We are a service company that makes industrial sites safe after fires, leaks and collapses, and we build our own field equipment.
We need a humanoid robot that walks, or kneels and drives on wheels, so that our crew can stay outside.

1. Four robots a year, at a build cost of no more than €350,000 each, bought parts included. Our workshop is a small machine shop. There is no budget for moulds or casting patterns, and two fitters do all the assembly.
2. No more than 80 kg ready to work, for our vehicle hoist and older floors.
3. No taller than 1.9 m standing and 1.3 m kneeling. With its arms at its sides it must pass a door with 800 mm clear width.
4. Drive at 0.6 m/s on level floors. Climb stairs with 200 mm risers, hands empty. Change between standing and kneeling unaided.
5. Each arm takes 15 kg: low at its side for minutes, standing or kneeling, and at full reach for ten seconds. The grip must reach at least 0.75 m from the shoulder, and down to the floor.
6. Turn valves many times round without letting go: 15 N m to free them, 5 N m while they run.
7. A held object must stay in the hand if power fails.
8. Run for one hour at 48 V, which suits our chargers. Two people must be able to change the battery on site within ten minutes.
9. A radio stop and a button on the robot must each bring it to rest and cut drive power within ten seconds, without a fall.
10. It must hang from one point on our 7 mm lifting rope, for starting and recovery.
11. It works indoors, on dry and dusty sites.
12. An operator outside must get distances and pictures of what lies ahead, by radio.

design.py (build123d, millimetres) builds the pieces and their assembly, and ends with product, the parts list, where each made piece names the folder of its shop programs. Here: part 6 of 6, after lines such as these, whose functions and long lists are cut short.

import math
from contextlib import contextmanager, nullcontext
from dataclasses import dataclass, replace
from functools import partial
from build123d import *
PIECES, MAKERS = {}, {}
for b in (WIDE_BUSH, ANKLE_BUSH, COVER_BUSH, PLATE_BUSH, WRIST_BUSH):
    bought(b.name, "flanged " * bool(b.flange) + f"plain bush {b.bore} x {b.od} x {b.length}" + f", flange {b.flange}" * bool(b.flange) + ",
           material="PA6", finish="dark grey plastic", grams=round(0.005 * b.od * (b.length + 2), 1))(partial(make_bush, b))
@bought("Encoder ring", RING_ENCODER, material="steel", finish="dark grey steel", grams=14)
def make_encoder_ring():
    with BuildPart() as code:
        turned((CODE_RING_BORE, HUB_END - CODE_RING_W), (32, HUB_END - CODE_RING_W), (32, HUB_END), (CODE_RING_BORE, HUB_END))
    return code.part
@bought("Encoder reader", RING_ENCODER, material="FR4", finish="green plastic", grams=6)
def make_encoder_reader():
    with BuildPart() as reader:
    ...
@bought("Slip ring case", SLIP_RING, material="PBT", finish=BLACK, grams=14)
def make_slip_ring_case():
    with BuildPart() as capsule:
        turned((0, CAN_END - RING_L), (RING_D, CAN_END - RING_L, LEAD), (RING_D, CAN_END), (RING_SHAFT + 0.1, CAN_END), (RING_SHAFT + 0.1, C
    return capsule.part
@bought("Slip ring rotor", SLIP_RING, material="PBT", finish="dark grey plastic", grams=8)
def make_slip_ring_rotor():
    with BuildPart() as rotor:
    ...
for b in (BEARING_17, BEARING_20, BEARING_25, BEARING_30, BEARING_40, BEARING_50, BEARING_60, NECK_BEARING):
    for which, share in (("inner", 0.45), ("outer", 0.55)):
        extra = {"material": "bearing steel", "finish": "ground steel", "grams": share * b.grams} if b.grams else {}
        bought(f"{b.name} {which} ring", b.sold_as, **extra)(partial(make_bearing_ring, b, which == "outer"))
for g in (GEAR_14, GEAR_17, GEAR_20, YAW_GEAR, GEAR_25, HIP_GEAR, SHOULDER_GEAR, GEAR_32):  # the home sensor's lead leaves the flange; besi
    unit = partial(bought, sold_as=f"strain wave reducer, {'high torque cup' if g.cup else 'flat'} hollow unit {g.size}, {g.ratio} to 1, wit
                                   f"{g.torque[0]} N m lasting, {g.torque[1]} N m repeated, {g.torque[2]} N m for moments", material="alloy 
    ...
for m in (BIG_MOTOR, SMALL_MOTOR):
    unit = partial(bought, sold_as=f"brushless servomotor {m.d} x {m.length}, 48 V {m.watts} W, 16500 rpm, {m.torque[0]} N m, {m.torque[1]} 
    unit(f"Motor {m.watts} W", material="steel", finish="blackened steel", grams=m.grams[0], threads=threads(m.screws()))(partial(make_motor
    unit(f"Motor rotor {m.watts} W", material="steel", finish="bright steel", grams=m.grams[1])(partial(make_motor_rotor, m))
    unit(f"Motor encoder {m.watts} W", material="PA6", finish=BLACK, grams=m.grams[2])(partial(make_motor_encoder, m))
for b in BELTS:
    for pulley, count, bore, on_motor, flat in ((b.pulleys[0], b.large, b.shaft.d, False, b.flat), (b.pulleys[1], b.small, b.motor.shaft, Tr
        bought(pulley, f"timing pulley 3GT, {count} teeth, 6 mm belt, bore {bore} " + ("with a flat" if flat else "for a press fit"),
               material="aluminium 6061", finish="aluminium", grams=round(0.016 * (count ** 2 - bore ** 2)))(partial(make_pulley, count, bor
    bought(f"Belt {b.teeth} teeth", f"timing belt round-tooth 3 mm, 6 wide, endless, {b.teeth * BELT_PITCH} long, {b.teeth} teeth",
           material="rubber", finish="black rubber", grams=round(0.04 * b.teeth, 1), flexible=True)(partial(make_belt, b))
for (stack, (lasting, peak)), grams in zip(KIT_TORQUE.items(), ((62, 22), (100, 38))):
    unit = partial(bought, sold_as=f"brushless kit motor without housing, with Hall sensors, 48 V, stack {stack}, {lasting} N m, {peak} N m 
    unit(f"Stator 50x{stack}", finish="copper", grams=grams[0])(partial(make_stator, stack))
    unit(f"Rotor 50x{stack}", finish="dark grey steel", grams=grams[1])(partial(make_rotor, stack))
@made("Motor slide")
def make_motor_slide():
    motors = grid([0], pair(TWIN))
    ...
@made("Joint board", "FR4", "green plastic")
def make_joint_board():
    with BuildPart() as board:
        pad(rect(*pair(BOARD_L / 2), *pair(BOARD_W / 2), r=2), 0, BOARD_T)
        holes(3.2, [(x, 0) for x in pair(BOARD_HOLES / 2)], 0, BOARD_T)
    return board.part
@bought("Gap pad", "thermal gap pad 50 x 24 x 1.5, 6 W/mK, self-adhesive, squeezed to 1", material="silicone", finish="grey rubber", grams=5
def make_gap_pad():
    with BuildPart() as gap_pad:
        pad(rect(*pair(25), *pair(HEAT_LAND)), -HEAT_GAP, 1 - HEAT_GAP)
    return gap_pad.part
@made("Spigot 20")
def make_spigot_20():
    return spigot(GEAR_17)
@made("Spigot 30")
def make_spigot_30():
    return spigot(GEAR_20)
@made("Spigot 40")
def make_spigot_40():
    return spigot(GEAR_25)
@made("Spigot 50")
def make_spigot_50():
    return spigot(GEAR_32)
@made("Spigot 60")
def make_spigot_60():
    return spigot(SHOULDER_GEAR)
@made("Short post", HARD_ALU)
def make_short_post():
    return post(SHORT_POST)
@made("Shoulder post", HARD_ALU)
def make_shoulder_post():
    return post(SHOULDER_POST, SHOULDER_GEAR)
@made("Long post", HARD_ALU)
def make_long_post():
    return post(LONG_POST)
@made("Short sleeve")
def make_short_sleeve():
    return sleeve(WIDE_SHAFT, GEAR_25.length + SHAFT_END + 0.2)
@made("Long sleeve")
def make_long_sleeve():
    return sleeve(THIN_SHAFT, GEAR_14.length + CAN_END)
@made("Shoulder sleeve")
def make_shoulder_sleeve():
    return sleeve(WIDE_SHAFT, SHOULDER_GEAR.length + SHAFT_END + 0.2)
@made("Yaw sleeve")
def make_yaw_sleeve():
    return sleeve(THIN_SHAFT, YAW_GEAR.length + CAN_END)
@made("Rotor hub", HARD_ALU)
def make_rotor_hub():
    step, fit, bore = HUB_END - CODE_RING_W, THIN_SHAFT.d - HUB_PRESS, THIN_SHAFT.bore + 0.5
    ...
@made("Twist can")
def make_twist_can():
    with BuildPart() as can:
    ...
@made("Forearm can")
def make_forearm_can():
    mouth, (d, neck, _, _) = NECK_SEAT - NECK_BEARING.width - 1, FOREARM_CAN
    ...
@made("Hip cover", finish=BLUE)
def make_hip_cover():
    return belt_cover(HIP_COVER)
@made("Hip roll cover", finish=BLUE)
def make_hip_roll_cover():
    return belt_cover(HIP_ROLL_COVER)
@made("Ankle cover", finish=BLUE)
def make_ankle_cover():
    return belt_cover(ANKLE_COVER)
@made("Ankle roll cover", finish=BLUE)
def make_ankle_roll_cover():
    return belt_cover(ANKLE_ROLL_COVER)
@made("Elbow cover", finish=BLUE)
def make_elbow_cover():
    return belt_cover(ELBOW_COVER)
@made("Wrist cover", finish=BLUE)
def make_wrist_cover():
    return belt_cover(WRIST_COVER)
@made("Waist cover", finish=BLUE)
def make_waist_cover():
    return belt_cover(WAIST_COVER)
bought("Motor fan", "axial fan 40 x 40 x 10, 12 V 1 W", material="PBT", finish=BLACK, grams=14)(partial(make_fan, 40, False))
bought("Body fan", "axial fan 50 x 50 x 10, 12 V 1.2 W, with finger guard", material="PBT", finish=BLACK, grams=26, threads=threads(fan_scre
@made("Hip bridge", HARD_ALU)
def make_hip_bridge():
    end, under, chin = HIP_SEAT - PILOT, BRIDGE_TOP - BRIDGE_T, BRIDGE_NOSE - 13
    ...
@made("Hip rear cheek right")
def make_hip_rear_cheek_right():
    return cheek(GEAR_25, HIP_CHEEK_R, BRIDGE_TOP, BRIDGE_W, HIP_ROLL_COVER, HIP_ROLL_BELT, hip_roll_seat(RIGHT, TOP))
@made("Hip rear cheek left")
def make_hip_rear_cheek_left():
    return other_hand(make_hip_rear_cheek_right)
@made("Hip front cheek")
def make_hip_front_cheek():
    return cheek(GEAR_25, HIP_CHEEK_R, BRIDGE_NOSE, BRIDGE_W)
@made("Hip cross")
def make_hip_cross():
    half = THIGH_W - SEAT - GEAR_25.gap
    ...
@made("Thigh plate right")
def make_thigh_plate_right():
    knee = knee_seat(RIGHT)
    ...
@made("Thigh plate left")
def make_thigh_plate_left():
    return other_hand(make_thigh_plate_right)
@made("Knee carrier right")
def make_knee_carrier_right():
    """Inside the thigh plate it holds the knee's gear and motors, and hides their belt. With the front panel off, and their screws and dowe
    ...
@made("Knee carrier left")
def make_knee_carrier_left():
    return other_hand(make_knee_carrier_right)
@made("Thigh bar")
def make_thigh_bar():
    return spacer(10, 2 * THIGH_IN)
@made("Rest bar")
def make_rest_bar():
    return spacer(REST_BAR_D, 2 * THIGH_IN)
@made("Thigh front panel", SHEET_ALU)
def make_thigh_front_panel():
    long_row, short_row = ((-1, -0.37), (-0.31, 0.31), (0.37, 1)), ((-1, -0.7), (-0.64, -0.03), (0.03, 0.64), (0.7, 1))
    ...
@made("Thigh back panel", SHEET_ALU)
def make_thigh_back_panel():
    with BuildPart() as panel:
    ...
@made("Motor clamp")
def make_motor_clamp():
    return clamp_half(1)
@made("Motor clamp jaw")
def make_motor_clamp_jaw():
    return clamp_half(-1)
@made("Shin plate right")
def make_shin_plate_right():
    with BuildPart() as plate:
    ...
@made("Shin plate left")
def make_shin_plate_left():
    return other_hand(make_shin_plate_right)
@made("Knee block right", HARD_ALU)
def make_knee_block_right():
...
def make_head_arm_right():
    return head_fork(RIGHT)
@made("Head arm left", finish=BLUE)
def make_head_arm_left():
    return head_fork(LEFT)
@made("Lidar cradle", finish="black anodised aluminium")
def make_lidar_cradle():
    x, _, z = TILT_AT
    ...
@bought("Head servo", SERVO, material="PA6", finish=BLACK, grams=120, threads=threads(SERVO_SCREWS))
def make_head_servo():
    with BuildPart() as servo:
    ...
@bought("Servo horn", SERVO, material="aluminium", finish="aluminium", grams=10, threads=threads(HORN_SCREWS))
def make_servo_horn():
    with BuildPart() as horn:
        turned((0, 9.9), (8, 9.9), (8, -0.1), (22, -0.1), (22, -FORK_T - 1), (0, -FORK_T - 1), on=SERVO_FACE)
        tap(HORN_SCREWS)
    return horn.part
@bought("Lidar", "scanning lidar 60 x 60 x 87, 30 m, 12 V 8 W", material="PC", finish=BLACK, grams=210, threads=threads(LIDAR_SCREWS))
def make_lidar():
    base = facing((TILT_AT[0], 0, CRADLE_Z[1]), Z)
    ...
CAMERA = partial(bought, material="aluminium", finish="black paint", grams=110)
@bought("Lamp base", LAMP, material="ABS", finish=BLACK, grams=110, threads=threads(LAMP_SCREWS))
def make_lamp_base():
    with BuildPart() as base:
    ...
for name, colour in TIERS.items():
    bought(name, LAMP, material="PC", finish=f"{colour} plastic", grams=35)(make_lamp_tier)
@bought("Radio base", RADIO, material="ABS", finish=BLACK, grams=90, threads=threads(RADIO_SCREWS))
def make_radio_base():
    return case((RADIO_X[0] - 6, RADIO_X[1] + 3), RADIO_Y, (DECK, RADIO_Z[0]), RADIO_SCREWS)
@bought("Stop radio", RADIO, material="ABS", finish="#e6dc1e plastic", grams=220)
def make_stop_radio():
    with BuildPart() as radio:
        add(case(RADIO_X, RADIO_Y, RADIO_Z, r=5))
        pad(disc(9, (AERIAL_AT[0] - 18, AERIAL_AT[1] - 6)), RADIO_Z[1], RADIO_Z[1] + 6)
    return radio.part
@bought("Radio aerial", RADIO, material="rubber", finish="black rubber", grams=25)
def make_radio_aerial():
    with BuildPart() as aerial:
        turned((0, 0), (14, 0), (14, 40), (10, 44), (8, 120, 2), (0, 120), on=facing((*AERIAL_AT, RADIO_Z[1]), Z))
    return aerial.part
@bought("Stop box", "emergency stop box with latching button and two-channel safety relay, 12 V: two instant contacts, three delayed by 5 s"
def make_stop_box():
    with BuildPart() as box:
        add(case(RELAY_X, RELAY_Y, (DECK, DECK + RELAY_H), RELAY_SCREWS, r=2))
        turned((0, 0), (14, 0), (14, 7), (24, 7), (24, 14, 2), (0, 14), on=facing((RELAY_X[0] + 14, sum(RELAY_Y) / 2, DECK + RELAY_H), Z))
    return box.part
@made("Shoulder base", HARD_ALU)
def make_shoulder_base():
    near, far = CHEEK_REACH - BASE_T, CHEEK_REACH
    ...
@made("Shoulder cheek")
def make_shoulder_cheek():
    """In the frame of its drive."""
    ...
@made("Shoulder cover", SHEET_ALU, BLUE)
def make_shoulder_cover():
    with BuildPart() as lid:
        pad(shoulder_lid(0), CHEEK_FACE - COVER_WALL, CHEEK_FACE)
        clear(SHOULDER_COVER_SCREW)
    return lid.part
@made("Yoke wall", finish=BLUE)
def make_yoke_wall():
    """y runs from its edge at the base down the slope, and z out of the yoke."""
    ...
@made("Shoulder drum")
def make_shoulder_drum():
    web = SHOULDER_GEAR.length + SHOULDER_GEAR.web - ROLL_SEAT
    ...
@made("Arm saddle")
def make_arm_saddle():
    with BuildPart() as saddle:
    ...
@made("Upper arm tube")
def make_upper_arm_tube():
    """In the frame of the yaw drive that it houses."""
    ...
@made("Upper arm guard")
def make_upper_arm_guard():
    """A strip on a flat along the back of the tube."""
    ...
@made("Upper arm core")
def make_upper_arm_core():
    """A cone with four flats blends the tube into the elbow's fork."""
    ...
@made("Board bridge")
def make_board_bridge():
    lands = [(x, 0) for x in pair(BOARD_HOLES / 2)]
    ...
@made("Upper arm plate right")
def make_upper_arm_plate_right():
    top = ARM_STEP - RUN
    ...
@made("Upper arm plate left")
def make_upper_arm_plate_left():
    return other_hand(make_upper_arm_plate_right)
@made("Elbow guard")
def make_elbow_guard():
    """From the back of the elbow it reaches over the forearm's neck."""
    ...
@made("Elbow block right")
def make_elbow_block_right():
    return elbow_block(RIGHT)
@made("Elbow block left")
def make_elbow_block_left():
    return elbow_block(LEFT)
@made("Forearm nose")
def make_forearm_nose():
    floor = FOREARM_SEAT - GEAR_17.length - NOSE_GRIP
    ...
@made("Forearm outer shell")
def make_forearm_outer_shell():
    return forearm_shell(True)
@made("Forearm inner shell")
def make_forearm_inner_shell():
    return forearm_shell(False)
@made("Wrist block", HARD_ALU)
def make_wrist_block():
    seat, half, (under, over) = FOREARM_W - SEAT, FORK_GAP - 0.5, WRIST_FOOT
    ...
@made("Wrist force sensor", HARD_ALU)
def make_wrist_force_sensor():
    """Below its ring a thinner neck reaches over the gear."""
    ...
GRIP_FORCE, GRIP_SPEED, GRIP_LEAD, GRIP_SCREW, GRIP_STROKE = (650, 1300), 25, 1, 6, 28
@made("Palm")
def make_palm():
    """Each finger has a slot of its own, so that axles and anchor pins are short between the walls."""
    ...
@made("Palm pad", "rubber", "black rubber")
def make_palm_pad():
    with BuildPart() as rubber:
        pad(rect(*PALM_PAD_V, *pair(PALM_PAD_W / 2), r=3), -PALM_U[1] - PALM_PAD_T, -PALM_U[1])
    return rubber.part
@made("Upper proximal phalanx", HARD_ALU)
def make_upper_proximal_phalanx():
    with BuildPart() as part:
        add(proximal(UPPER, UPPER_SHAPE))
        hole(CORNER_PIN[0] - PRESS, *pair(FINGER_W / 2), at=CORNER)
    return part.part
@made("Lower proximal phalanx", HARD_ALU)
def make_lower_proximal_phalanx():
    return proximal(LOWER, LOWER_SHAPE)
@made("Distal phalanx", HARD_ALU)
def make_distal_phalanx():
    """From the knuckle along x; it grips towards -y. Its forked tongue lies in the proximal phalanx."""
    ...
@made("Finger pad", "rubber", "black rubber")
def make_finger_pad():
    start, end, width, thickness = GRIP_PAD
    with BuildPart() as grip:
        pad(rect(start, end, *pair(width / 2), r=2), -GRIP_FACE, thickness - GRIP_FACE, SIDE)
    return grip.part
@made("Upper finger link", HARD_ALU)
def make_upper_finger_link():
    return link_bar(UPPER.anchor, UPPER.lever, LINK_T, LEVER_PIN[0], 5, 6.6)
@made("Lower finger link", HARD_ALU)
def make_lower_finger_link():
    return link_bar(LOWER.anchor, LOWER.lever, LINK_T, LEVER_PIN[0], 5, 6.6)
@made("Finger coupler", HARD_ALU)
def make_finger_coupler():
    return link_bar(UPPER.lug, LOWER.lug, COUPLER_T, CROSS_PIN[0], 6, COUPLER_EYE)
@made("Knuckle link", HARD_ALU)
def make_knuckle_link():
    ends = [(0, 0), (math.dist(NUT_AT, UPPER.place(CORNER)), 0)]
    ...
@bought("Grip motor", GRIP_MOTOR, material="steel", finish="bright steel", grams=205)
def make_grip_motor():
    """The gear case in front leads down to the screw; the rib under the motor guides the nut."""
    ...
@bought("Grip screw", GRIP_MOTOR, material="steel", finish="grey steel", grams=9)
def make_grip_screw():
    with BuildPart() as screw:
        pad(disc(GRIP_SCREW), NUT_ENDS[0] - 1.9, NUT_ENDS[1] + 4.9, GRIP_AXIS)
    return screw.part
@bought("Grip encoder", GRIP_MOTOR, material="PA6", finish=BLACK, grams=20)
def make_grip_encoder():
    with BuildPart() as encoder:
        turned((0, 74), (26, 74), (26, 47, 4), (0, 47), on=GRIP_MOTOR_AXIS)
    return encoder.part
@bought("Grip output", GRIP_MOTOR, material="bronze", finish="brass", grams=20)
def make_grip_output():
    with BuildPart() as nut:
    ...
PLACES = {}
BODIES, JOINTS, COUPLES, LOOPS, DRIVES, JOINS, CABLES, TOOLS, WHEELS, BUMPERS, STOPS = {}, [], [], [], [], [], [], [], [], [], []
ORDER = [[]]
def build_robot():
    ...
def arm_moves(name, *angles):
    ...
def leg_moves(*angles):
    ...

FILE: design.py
def copies(name):
    piece = MAKERS[name]()
    return [place * piece for place in PLACES[name]]


if __name__ == "__main__":
    build_robot()
    assembly = Compound(children=[
        *copies("Cable bush 18x17"),  # Cable bush 18x17
        *copies("Cable bush 10x12"),  # Cable bush 10x12
        *copies("Cable bush 18x3"),  # Cable bush 18x3
        *copies("Cable bush 12x8"),  # Cable bush 12x8
        *copies("Cable bush 12x20"),  # Cable bush 12x20
        *copies("Encoder ring"),  # Encoder ring
        *copies("Encoder reader"),  # Encoder reader
        *copies("Slip ring case"),  # Slip ring case
        *copies("Slip ring rotor"),  # Slip ring rotor
        *copies("Bearing 17x26 inner ring"),  # Bearing 17x26 inner ring
        *copies("Bearing 17x26 outer ring"),  # Bearing 17x26 outer ring
        *copies("Bearing 20x32 inner ring"),  # Bearing 20x32 inner ring
        *copies("Bearing 20x32 outer ring"),  # Bearing 20x32 outer ring
        *copies("Bearing 25x32 inner ring"),  # Bearing 25x32 inner ring
        *copies("Bearing 25x32 outer ring"),  # Bearing 25x32 outer ring
        *copies("Bearing 30x42 inner ring"),  # Bearing 30x42 inner ring
        *copies("Bearing 30x42 outer ring"),  # Bearing 30x42 outer ring
        *copies("Bearing 40x52 inner ring"),  # Bearing 40x52 inner ring
        *copies("Bearing 40x52 outer ring"),  # Bearing 40x52 outer ring
        *copies("Bearing 50x65 inner ring"),  # Bearing 50x65 inner ring
        *copies("Bearing 50x65 outer ring"),  # Bearing 50x65 outer ring
        *copies("Bearing 60x78 inner ring"),  # Bearing 60x78 inner ring
        *copies("Bearing 60x78 outer ring"),  # Bearing 60x78 outer ring
        *copies("Bearing 50x62 inner ring"),  # Bearing 50x62 inner ring
        *copies("Bearing 50x62 outer ring"),  # Bearing 50x62 outer ring
        *copies("Circular spline 14 ratio 100"),  # Circular spline 14 ratio 100
        *copies("Flexspline 14 ratio 100"),  # Flexspline 14 ratio 100
        *copies("Wave generator 14 ratio 100"),  # Wave generator 14 ratio 100
        *copies("Gear seal 14"),  # Gear seal 14
        *copies("Circular spline 17 ratio 120"),  # Circular spline 17 ratio 120
        *copies("Flexspline 17 ratio 120"),  # Flexspline 17 ratio 120
        *copies("Wave generator 17 ratio 120"),  # Wave generator 17 ratio 120
        *copies("Gear seal 17"),  # Gear seal 17
        *copies("Circular spline 20 ratio 160"),  # Circular spline 20 ratio 160
        *copies("Flexspline 20 ratio 160"),  # Flexspline 20 ratio 160
        *copies("Wave generator 20 ratio 160"),  # Wave generator 20 ratio 160
        *copies("Gear seal 20"),  # Gear seal 20
        *copies("Circular spline 20 ratio 160 cup"),  # Circular spline 20 ratio 160 cup
        *copies("Flexspline 20 ratio 160 cup"),  # Flexspline 20 ratio 160 cup
        *copies("Wave generator 20 ratio 160 cup"),  # Wave generator 20 ratio 160 cup
        *copies("Circular spline 25 ratio 160"),  # Circular spline 25 ratio 160
        *copies("Flexspline 25 ratio 160"),  # Flexspline 25 ratio 160
        *copies("Wave generator 25 ratio 160"),  # Wave generator 25 ratio 160
        *copies("Gear seal 25"),  # Gear seal 25
        *copies("Circular spline 25 ratio 120"),  # Circular spline 25 ratio 120
        *copies("Flexspline 25 ratio 120"),  # Flexspline 25 ratio 120
        *copies("Wave generator 25 ratio 120"),  # Wave generator 25 ratio 120
        *copies("Circular spline 25 ratio 160 cup"),  # Circular spline 25 ratio 160 cup
        *copies("Flexspline 25 ratio 160 cup"),  # Flexspline 25 ratio 160 cup
        *copies("Wave generator 25 ratio 160 cup"),  # Wave generator 25 ratio 160 cup
        *copies("Circular spline 32 ratio 120"),  # Circular spline 32 ratio 120
        *copies("Flexspline 32 ratio 120"),  # Flexspline 32 ratio 120
        *copies("Wave generator 32 ratio 120"),  # Wave generator 32 ratio 120
        *copies("Gear seal 32"),  # Gear seal 32
        *copies("Motor 200 W"),  # Motor 200 W
        *copies("Motor rotor 200 W"),  # Motor rotor 200 W
        *copies("Motor encoder 200 W"),  # Motor encoder 200 W
        *copies("Motor 100 W"),  # Motor 100 W
        *copies("Motor rotor 100 W"),  # Motor rotor 100 W
        *copies("Motor encoder 100 W"),  # Motor encoder 100 W
        *copies("Pulley 42 teeth bore 17"),  # Pulley 42 teeth bore 17
        *copies("Pulley 14 teeth bore 4"),  # Pulley 14 teeth bore 4
        *copies("Belt 60 teeth"),  # Belt 60 teeth
        *copies("Pulley 36 teeth bore 17"),  # Pulley 36 teeth bore 17
        *copies("Pulley 36 teeth bore 17 with flat"),  # Pulley 36 teeth bore 17 with flat
        *copies("Pulley 18 teeth bore 5"),  # Pulley 18 teeth bore 5
        *copies("Belt 58 teeth"),  # Belt 58 teeth
        *copies("Pulley 14 teeth bore 5"),  # Pulley 14 teeth bore 5
        *copies("Belt 67 teeth"),  # Belt 67 teeth
        *copies("Belt 97 teeth"),  # Belt 97 teeth
        *copies("Pulley 56 teeth bore 25"),  # Pulley 56 teeth bore 25
        *copies("Pulley 16 teeth bore 5"),  # Pulley 16 teeth bore 5
        *copies("Belt 80 teeth"),  # Belt 80 teeth
        *copies("Belt 84 teeth"),  # Belt 84 teeth
        *copies("Belt 87 teeth"),  # Belt 87 teeth
        *copies("Pulley 24 teeth bore 5"),  # Pulley 24 teeth bore 5
        *copies("Belt 135 teeth"),  # Belt 135 teeth
        *copies("Stator 50x8"),  # Stator 50x8
        *copies("Rotor 50x8"),  # Rotor 50x8
        *copies("Stator 50x14"),  # Stator 50x14
        *copies("Rotor 50x14"),  # Rotor 50x14
        *copies("Motor slide"),  # Motor slide
        *copies("Joint board"),  # Joint board
        *copies("Gap pad"),  # Gap pad
        *copies("Spigot 20"),  # Spigot 20
        *copies("Spigot 30"),  # Spigot 30
        *copies("Spigot 40"),  # Spigot 40
        *copies("Spigot 50"),  # Spigot 50
        *copies("Spigot 60"),  # Spigot 60
        *copies("Short post"),  # Short post
        *copies("Shoulder post"),  # Shoulder post
        *copies("Long post"),  # Long post
        *copies("Short sleeve"),  # Short sleeve
        *copies("Long sleeve"),  # Long sleeve
        *copies("Shoulder sleeve"),  # Shoulder sleeve
        *copies("Yaw sleeve"),  # Yaw sleeve
        *copies("Rotor hub"),  # Rotor hub
        *copies("Twist can"),  # Twist can
        *copies("Forearm can"),  # Forearm can
        *copies("Hip cover"),  # Hip cover
        *copies("Hip roll cover"),  # Hip roll cover
        *copies("Ankle cover"),  # Ankle cover
        *copies("Ankle roll cover"),  # Ankle roll cover
        *copies("Elbow cover"),  # Elbow cover
        *copies("Wrist cover"),  # Wrist cover
        *copies("Waist cover"),  # Waist cover
        *copies("Motor fan"),  # Motor fan
        *copies("Body fan"),  # Body fan
        *copies("Hip bridge"),  # Hip bridge
        *copies("Hip rear cheek right"),  # Hip rear cheek right
        *copies("Hip rear cheek left"),  # Hip rear cheek left
        *copies("Hip front cheek"),  # Hip front cheek
        *copies("Hip cross"),  # Hip cross
        *copies("Thigh plate right"),  # Thigh plate right
        *copies("Thigh plate left"),  # Thigh plate left
        *copies("Knee carrier right"),  # Knee carrier right
        *copies("Knee carrier left"),  # Knee carrier left
        *copies("Thigh bar"),  # Thigh bar
        *copies("Rest bar"),  # Rest bar
        *copies("Thigh front panel"),  # Thigh front panel
        *copies("Thigh back panel"),  # Thigh back panel
        *copies("Motor clamp"),  # Motor clamp
        *copies("Motor clamp jaw"),  # Motor clamp jaw
        *copies("Shin plate right"),  # Shin plate right
        *copies("Shin plate left"),  # Shin plate left
        *copies("Knee block right"),  # Knee block right
        *copies("Knee block left"),  # Knee block left
        *copies("Shin wall"),  # Shin wall
        *copies("Knee rest"),  # Knee rest
        *copies("Flow sensor"),  # Flow sensor
        *copies("Gearhead case"),  # Gearhead case
        *copies("Gearhead sun shaft"),  # Gearhead sun shaft
        *copies("Gearhead output"),  # Gearhead output
        *copies("Wheel hub"),  # Wheel hub
        *copies("Axle cap"),  # Axle cap
        *copies("Tyre"),  # Tyre
        *copies("Ankle cross"),  # Ankle cross
        *copies("Ankle rear cheek"),  # Ankle rear cheek
        *copies("Ankle front cheek"),  # Ankle front cheek
        *copies("Ankle housing"),  # Ankle housing
        *copies("Ankle base"),  # Ankle base
        *copies("Ankle force sensor"),  # Ankle force sensor
        *copies("Ankle gauge board"),  # Ankle gauge board
        *copies("Foot plate"),  # Foot plate
        *copies("Sole"),  # Sole
        *copies("Castor bracket"),  # Castor bracket
        *copies("Castor stem"),  # Castor stem
        *copies("Castor hood"),  # Castor hood
        *copies("Castor rollers"),  # Castor rollers
        *copies("Pelvis floor"),  # Pelvis floor
        *copies("Pelvis roof"),  # Pelvis roof
        *copies("Pelvis pillar"),  # Pelvis pillar
        *copies("Lid spacer"),  # Lid spacer
        *copies("Pelvis lid"),  # Pelvis lid
        *copies("Pelvis front cover"),  # Pelvis front cover
        *copies("Pelvis rear cover"),  # Pelvis rear cover
        *copies("Gyro"),  # Gyro
        *copies("Chest side right"),  # Chest side right
        *copies("Chest side left"),  # Chest side left
        *copies("Shoulder pad"),  # Shoulder pad
        *copies("Shoulder rib right"),  # Shoulder rib right
        *copies("Shoulder rib left"),  # Shoulder rib left
        *copies("Rib tie"),  # Rib tie
        *copies("Chest bar"),  # Chest bar
        *copies("Chest lug"),  # Chest lug
        *copies("Contactor"),  # Contactor
        *copies("Converter"),  # Converter
        *copies("Supercapacitor"),  # Supercapacitor
        *copies("Battery socket"),  # Battery socket
        *copies("Main switch"),  # Main switch
        *copies("Feed plug"),  # Feed plug
        *copies("Chest floor"),  # Chest floor
        *copies("Battery rail"),  # Battery rail
        *copies("Battery tray"),  # Battery tray
        *copies("Battery"),  # Battery
        *copies("Computer"),  # Computer
        *copies("Spring clip"),  # Spring clip
        *copies("Chest front panel"),  # Chest front panel
        *copies("Chest back panel"),  # Chest back panel
        *copies("Bay cover"),  # Bay cover
        *copies("Fuse hatch"),  # Fuse hatch
        *copies("Fuse block"),  # Fuse block
        *copies("Router stay"),  # Router stay
        *copies("Display"),  # Display
        *copies("Display glass"),  # Display glass
        *copies("Power socket"),  # Power socket
        *copies("Socket nut"),  # Socket nut
        *copies("Router"),  # Router
        *copies("Deck"),  # Deck
        *copies("Mast"),  # Mast
        *copies("Mast gusset"),  # Mast gusset
        *copies("Neck"),  # Neck
        *copies("Head cage"),  # Head cage
        *copies("Head arch"),  # Head arch
        *copies("Camera seat"),  # Camera seat
        *copies("Head arm right"),  # Head arm right
        *copies("Head arm left"),  # Head arm left
        *copies("Lidar cradle"),  # Lidar cradle
        *copies("Head servo"),  # Head servo
        *copies("Servo horn"),  # Servo horn
        *copies("Lidar"),  # Lidar
        *copies("Top camera"),  # Top camera
        *copies("Lower camera"),  # Lower camera
        *copies("Lamp base"),  # Lamp base
        *copies("Green lens"),  # Green lens
        *copies("Red lens"),  # Red lens
        *copies("Amber lens"),  # Amber lens
        *copies("Radio base"),  # Radio base
        *copies("Stop radio"),  # Stop radio
        *copies("Radio aerial"),  # Radio aerial
        *copies("Stop box"),  # Stop box
        *copies("Shoulder base"),  # Shoulder base
        *copies("Shoulder cheek"),  # Shoulder cheek
        *copies("Shoulder cover"),  # Shoulder cover
        *copies("Yoke wall"),  # Yoke wall
        *copies("Shoulder drum"),  # Shoulder drum
        *copies("Arm saddle"),  # Arm saddle
        *copies("Upper arm tube"),  # Upper arm tube
        *copies("Upper arm guard"),  # Upper arm guard
        *copies("Upper arm core"),  # Upper arm core
        *copies("Board bridge"),  # Board bridge
        *copies("Upper arm plate right"),  # Upper arm plate right
        *copies("Upper arm plate left"),  # Upper arm plate left
        *copies("Elbow guard"),  # Elbow guard
        *copies("Elbow block right"),  # Elbow block right
        *copies("Elbow block left"),  # Elbow block left
        *copies("Forearm nose"),  # Forearm nose
        *copies("Forearm outer shell"),  # Forearm outer shell
        *copies("Forearm inner shell"),  # Forearm inner shell
        *copies("Wrist block"),  # Wrist block
        *copies("Wrist force sensor"),  # Wrist force sensor
        *copies("Wrist gauge board"),  # Wrist gauge board
        *copies("Palm"),  # Palm
        *copies("Palm pad"),  # Palm pad
        *copies("Upper proximal phalanx"),  # Upper proximal phalanx
        *copies("Lower proximal phalanx"),  # Lower proximal phalanx
        *copies("Distal phalanx"),  # Distal phalanx
        *copies("Finger pad"),  # Finger pad
        *copies("Upper finger link"),  # Upper finger link
        *copies("Lower finger link"),  # Lower finger link
        *copies("Finger coupler"),  # Finger coupler
        *copies("Knuckle link"),  # Knuckle link
        *copies("Grip motor"),  # Grip motor
        *copies("Grip screw"),  # Grip screw
        *copies("Grip encoder"),  # Grip encoder
        *copies("Grip output"),  # Grip output
        *copies("Button screw M3x6"),  # Button screw M3x6
        *copies("Button screw M3x8"),  # Button screw M3x8

        *copies("Button screw M3x10"),  # Button screw M3x10
        *copies("Button screw M4x6"),  # Button screw M4x6
        *copies("Button screw M4x10"),  # Button screw M4x10
        *copies("Cap screw M2.5x8"),  # Cap screw M2.5x8
        *copies("Cap screw M3x6"),  # Cap screw M3x6
        *copies("Cap screw M3x8"),  # Cap screw M3x8
        *copies("Cap screw M3x10"),  # Cap screw M3x10
        *copies("Cap screw M3x12"),  # Cap screw M3x12
        *copies("Cap screw M3x14"),  # Cap screw M3x14
        *copies("Cap screw M3x16"),  # Cap screw M3x16
        *copies("Cap screw M3x25"),  # Cap screw M3x25
        *copies("Cap screw M3x35"),  # Cap screw M3x35
        *copies("Cap screw M4x8"),  # Cap screw M4x8
        *copies("Cap screw M4x10"),  # Cap screw M4x10
        *copies("Cap screw M4x12"),  # Cap screw M4x12
        *copies("Cap screw M4x16"),  # Cap screw M4x16
        *copies("Cap screw M4x25"),  # Cap screw M4x25
        *copies("Cap screw M4x50"),  # Cap screw M4x50
        *copies("Cap screw M5x12"),  # Cap screw M5x12
        *copies("Cap screw M5x16"),  # Cap screw M5x16
        *copies("Cap screw M5x20"),  # Cap screw M5x20
        *copies("Cap screw M5x65"),  # Cap screw M5x65
        *copies("Cap screw M5x80"),  # Cap screw M5x80
        *copies("Cap screw M5x90"),  # Cap screw M5x90
        *copies("Cap screw M6x16"),  # Cap screw M6x16
        *copies("Countersunk screw M3x8"),  # Countersunk screw M3x8
        *copies("Countersunk screw M3x12"),  # Countersunk screw M3x12
        *copies("Countersunk screw M3x14"),  # Countersunk screw M3x14
        *copies("Countersunk screw M3x16"),  # Countersunk screw M3x16
        *copies("Countersunk screw M4x10"),  # Countersunk screw M4x10
        *copies("Countersunk screw M4x12"),  # Countersunk screw M4x12
        *copies("Countersunk screw M4x16"),  # Countersunk screw M4x16
        *copies("Countersunk screw M4x20"),  # Countersunk screw M4x20
        *copies("Countersunk screw M5x14"),  # Countersunk screw M5x14
        *copies("Countersunk screw M5x16"),  # Countersunk screw M5x16
        *copies("Countersunk screw M5x20"),  # Countersunk screw M5x20
        *copies("Countersunk screw M5x25"),  # Countersunk screw M5x25
        *copies("Countersunk screw M6x16"),  # Countersunk screw M6x16
        *copies("Dowel 3x10"),  # Dowel 3x10
        *copies("Dowel 3x28"),  # Dowel 3x28
        *copies("Dowel 4x16"),  # Dowel 4x16
        *copies("Dowel 5x12"),  # Dowel 5x12
        *copies("Dowel 5x16"),  # Dowel 5x16
        *copies("Dowel 5x60"),  # Dowel 5x60
        *copies("Dowel 6x12"),  # Dowel 6x12
        *copies("Dowel 6x16"),  # Dowel 6x16
        *copies("Dowel 6x26"),  # Dowel 6x26
        *copies("Set screw M4x6"),  # Set screw M4x6
    ])

    product = {
        "name": "DRC-HUBO+ wheel-kneeling disaster response humanoid",
        "yearly": 4,
        "pieces": {name: PIECES[name] for name in PLACES},
        "bodies": BODIES,
        "joins": JOINS,
        "joints": JOINTS,
        "stops": STOPS,
        "couples": COUPLES,
        "loops": LOOPS,
        "bends": BUMPERS,
        "drives": DRIVES,
        "tools": TOOLS,
        "balances": True,
        "rolls": {"along": [1, 0, 0], "wheels": WHEELS},
        # Rails. The main switch, turned through the notch in the bay cover, parts both the battery and the supercapacitor from all that they feed
        #   48 V, 60 A: battery socket -> "battery" -> main switch -> "main feed" -> main fuse and contactor -> seven slow fuses of 15 A, which pass 30 A for seconds:
        #     "waist feed", and on each side "hip feed", "knee feed" and "arm feed". At rated torque and full speed a knee draws 10 A, a hip's pitch 8 A
        #   12 V, 20 A, and 5 V: main switch -> "converter" -> "supercapacitor" and its fuse link -> "second pole" -> "fuse feed" -> fuse block, with a fuse each for
        #     "motion computer", "vision computer", "router supply", "stop supply" and "logic supply"
        #   12 V for the joint boards: made on each from the 48 V, and backed through a diode by "logic supply", which goes on as a core of every feed, trunk and link
        #   Charge input, 54.6 V, 8 A: socket in the back -> "charger" -> fuse and blocking diode -> "charging" -> battery socket. The socket is dead without the charger
        # Joint boards have two channels of 10 A, 30 A at the peak; their bus plugs pass 15 A, and 30 A for seconds. A channel that isn't listed here is spare
        #   pelvis middle: "waist", "gyro"; pelvis sides: "hip yaw", "hip roll", "pelvis fan"
        #   thigh inside: "first" and "second hip motor", "hip fan"; outside: both knee motors, "knee fan"
        #   shin outside: "ankle pitch", "ankle roll" with "ankle sensor"; inside: "wheel", "flow sensor"
        #   chest: "shoulder pitch", "shoulder roll"; upper arm: "shoulder yaw", "elbow"
        #   forearm outside: "forearm twist", "wrist pitch"; inside: "hand twist" and "gripper", through the slip ring to "twist motor" and "grip motor"; "wrist sensor"
        #   Each motor's cable holds its three phases and, screened, the wires of its encoder, Hall sensors and home sensor; on the board each has a 1 k pull-up and a filter of 1 k and 1 nF (220 pF on the encoder's tracks)
        # "CAN" holds five separate lines from the motion computer, one for the waist and one for each limb. Each runs from board to board without a branch
        #   (in a leg: "hip feed", "hip trunk", "thigh link", "knee trunk", "shin link"), with 120 ohm in the computer and in a plug on the last board
        # Motion computer: "CAN", "servo bus", "display", "motion network"; vision computer: "lidar", both cameras, "lamp", "vision network"; each feeds its "chest fan"
        # Stop: "stop supply" feeds the safety relay in the stop box, and through "stop link" the radio. The radio's two contacts ("stop link") and the button's lie in series
        #   in the relay's two input loops, not in its supply, so either stop, a lost radio link or a broken wire starts the same sequence:
        #   At once: one instant contact tells the motion computer ("stop signal"), and the other drops the line RUN ("stop lines", then a core of every feed, trunk and link).
        #     Each board brakes its joints to rest within 0.2 s by itself, and then follows only the computer's crouch on to the knee rests, at 40 deg/s at the most
        #   After 5 s: the delayed contacts drop "contactor coil", which cuts the 48 V; the line ENABLE ("stop lines"), without which gates on each board block the upper
        #     transistors whatever its processor does; and the 12 V from "servo bus" to "head servo"
        #   No joint has a brake: the boards, alive on the logic supply, short the phases through the lower transistors to damp what still moves, and keep counting.
        #   After the main switch was off, the robot is started hanging from its rope with all joints near zero, so that each finds its home sensor within a few degrees
        "cables": CABLES,
        "order": ORDER[0],
        "show": [
            {"move": {"roll": 250, "head tilt": 35}, "seconds": 1.2},
            {"move": {"head tilt": -30, "waist": 20, **arm_moves("right", -66, -22, -23, 70, -27, -25, 0, GRIP_STROKE), **arm_moves("left", -49, 17, 16, 54, 32, -27, 0, GRIP_STROKE)}, "seconds": 1.4},
            {"move": {"right gripper": 2.5, "left gripper": 2.5, "head tilt": 10}, "seconds": 0.6},
            {"move": {"right hand twist": 180, "left hand twist": -180}, "seconds": 1},
            {"move": {"waist": -60, **leg_moves(-4, 3, 25, -25, 20, 10)}, "seconds": 1.8},
        ],
        "spec": {"grams": 80000, "volts": 48, "run_hours": 1},
    }
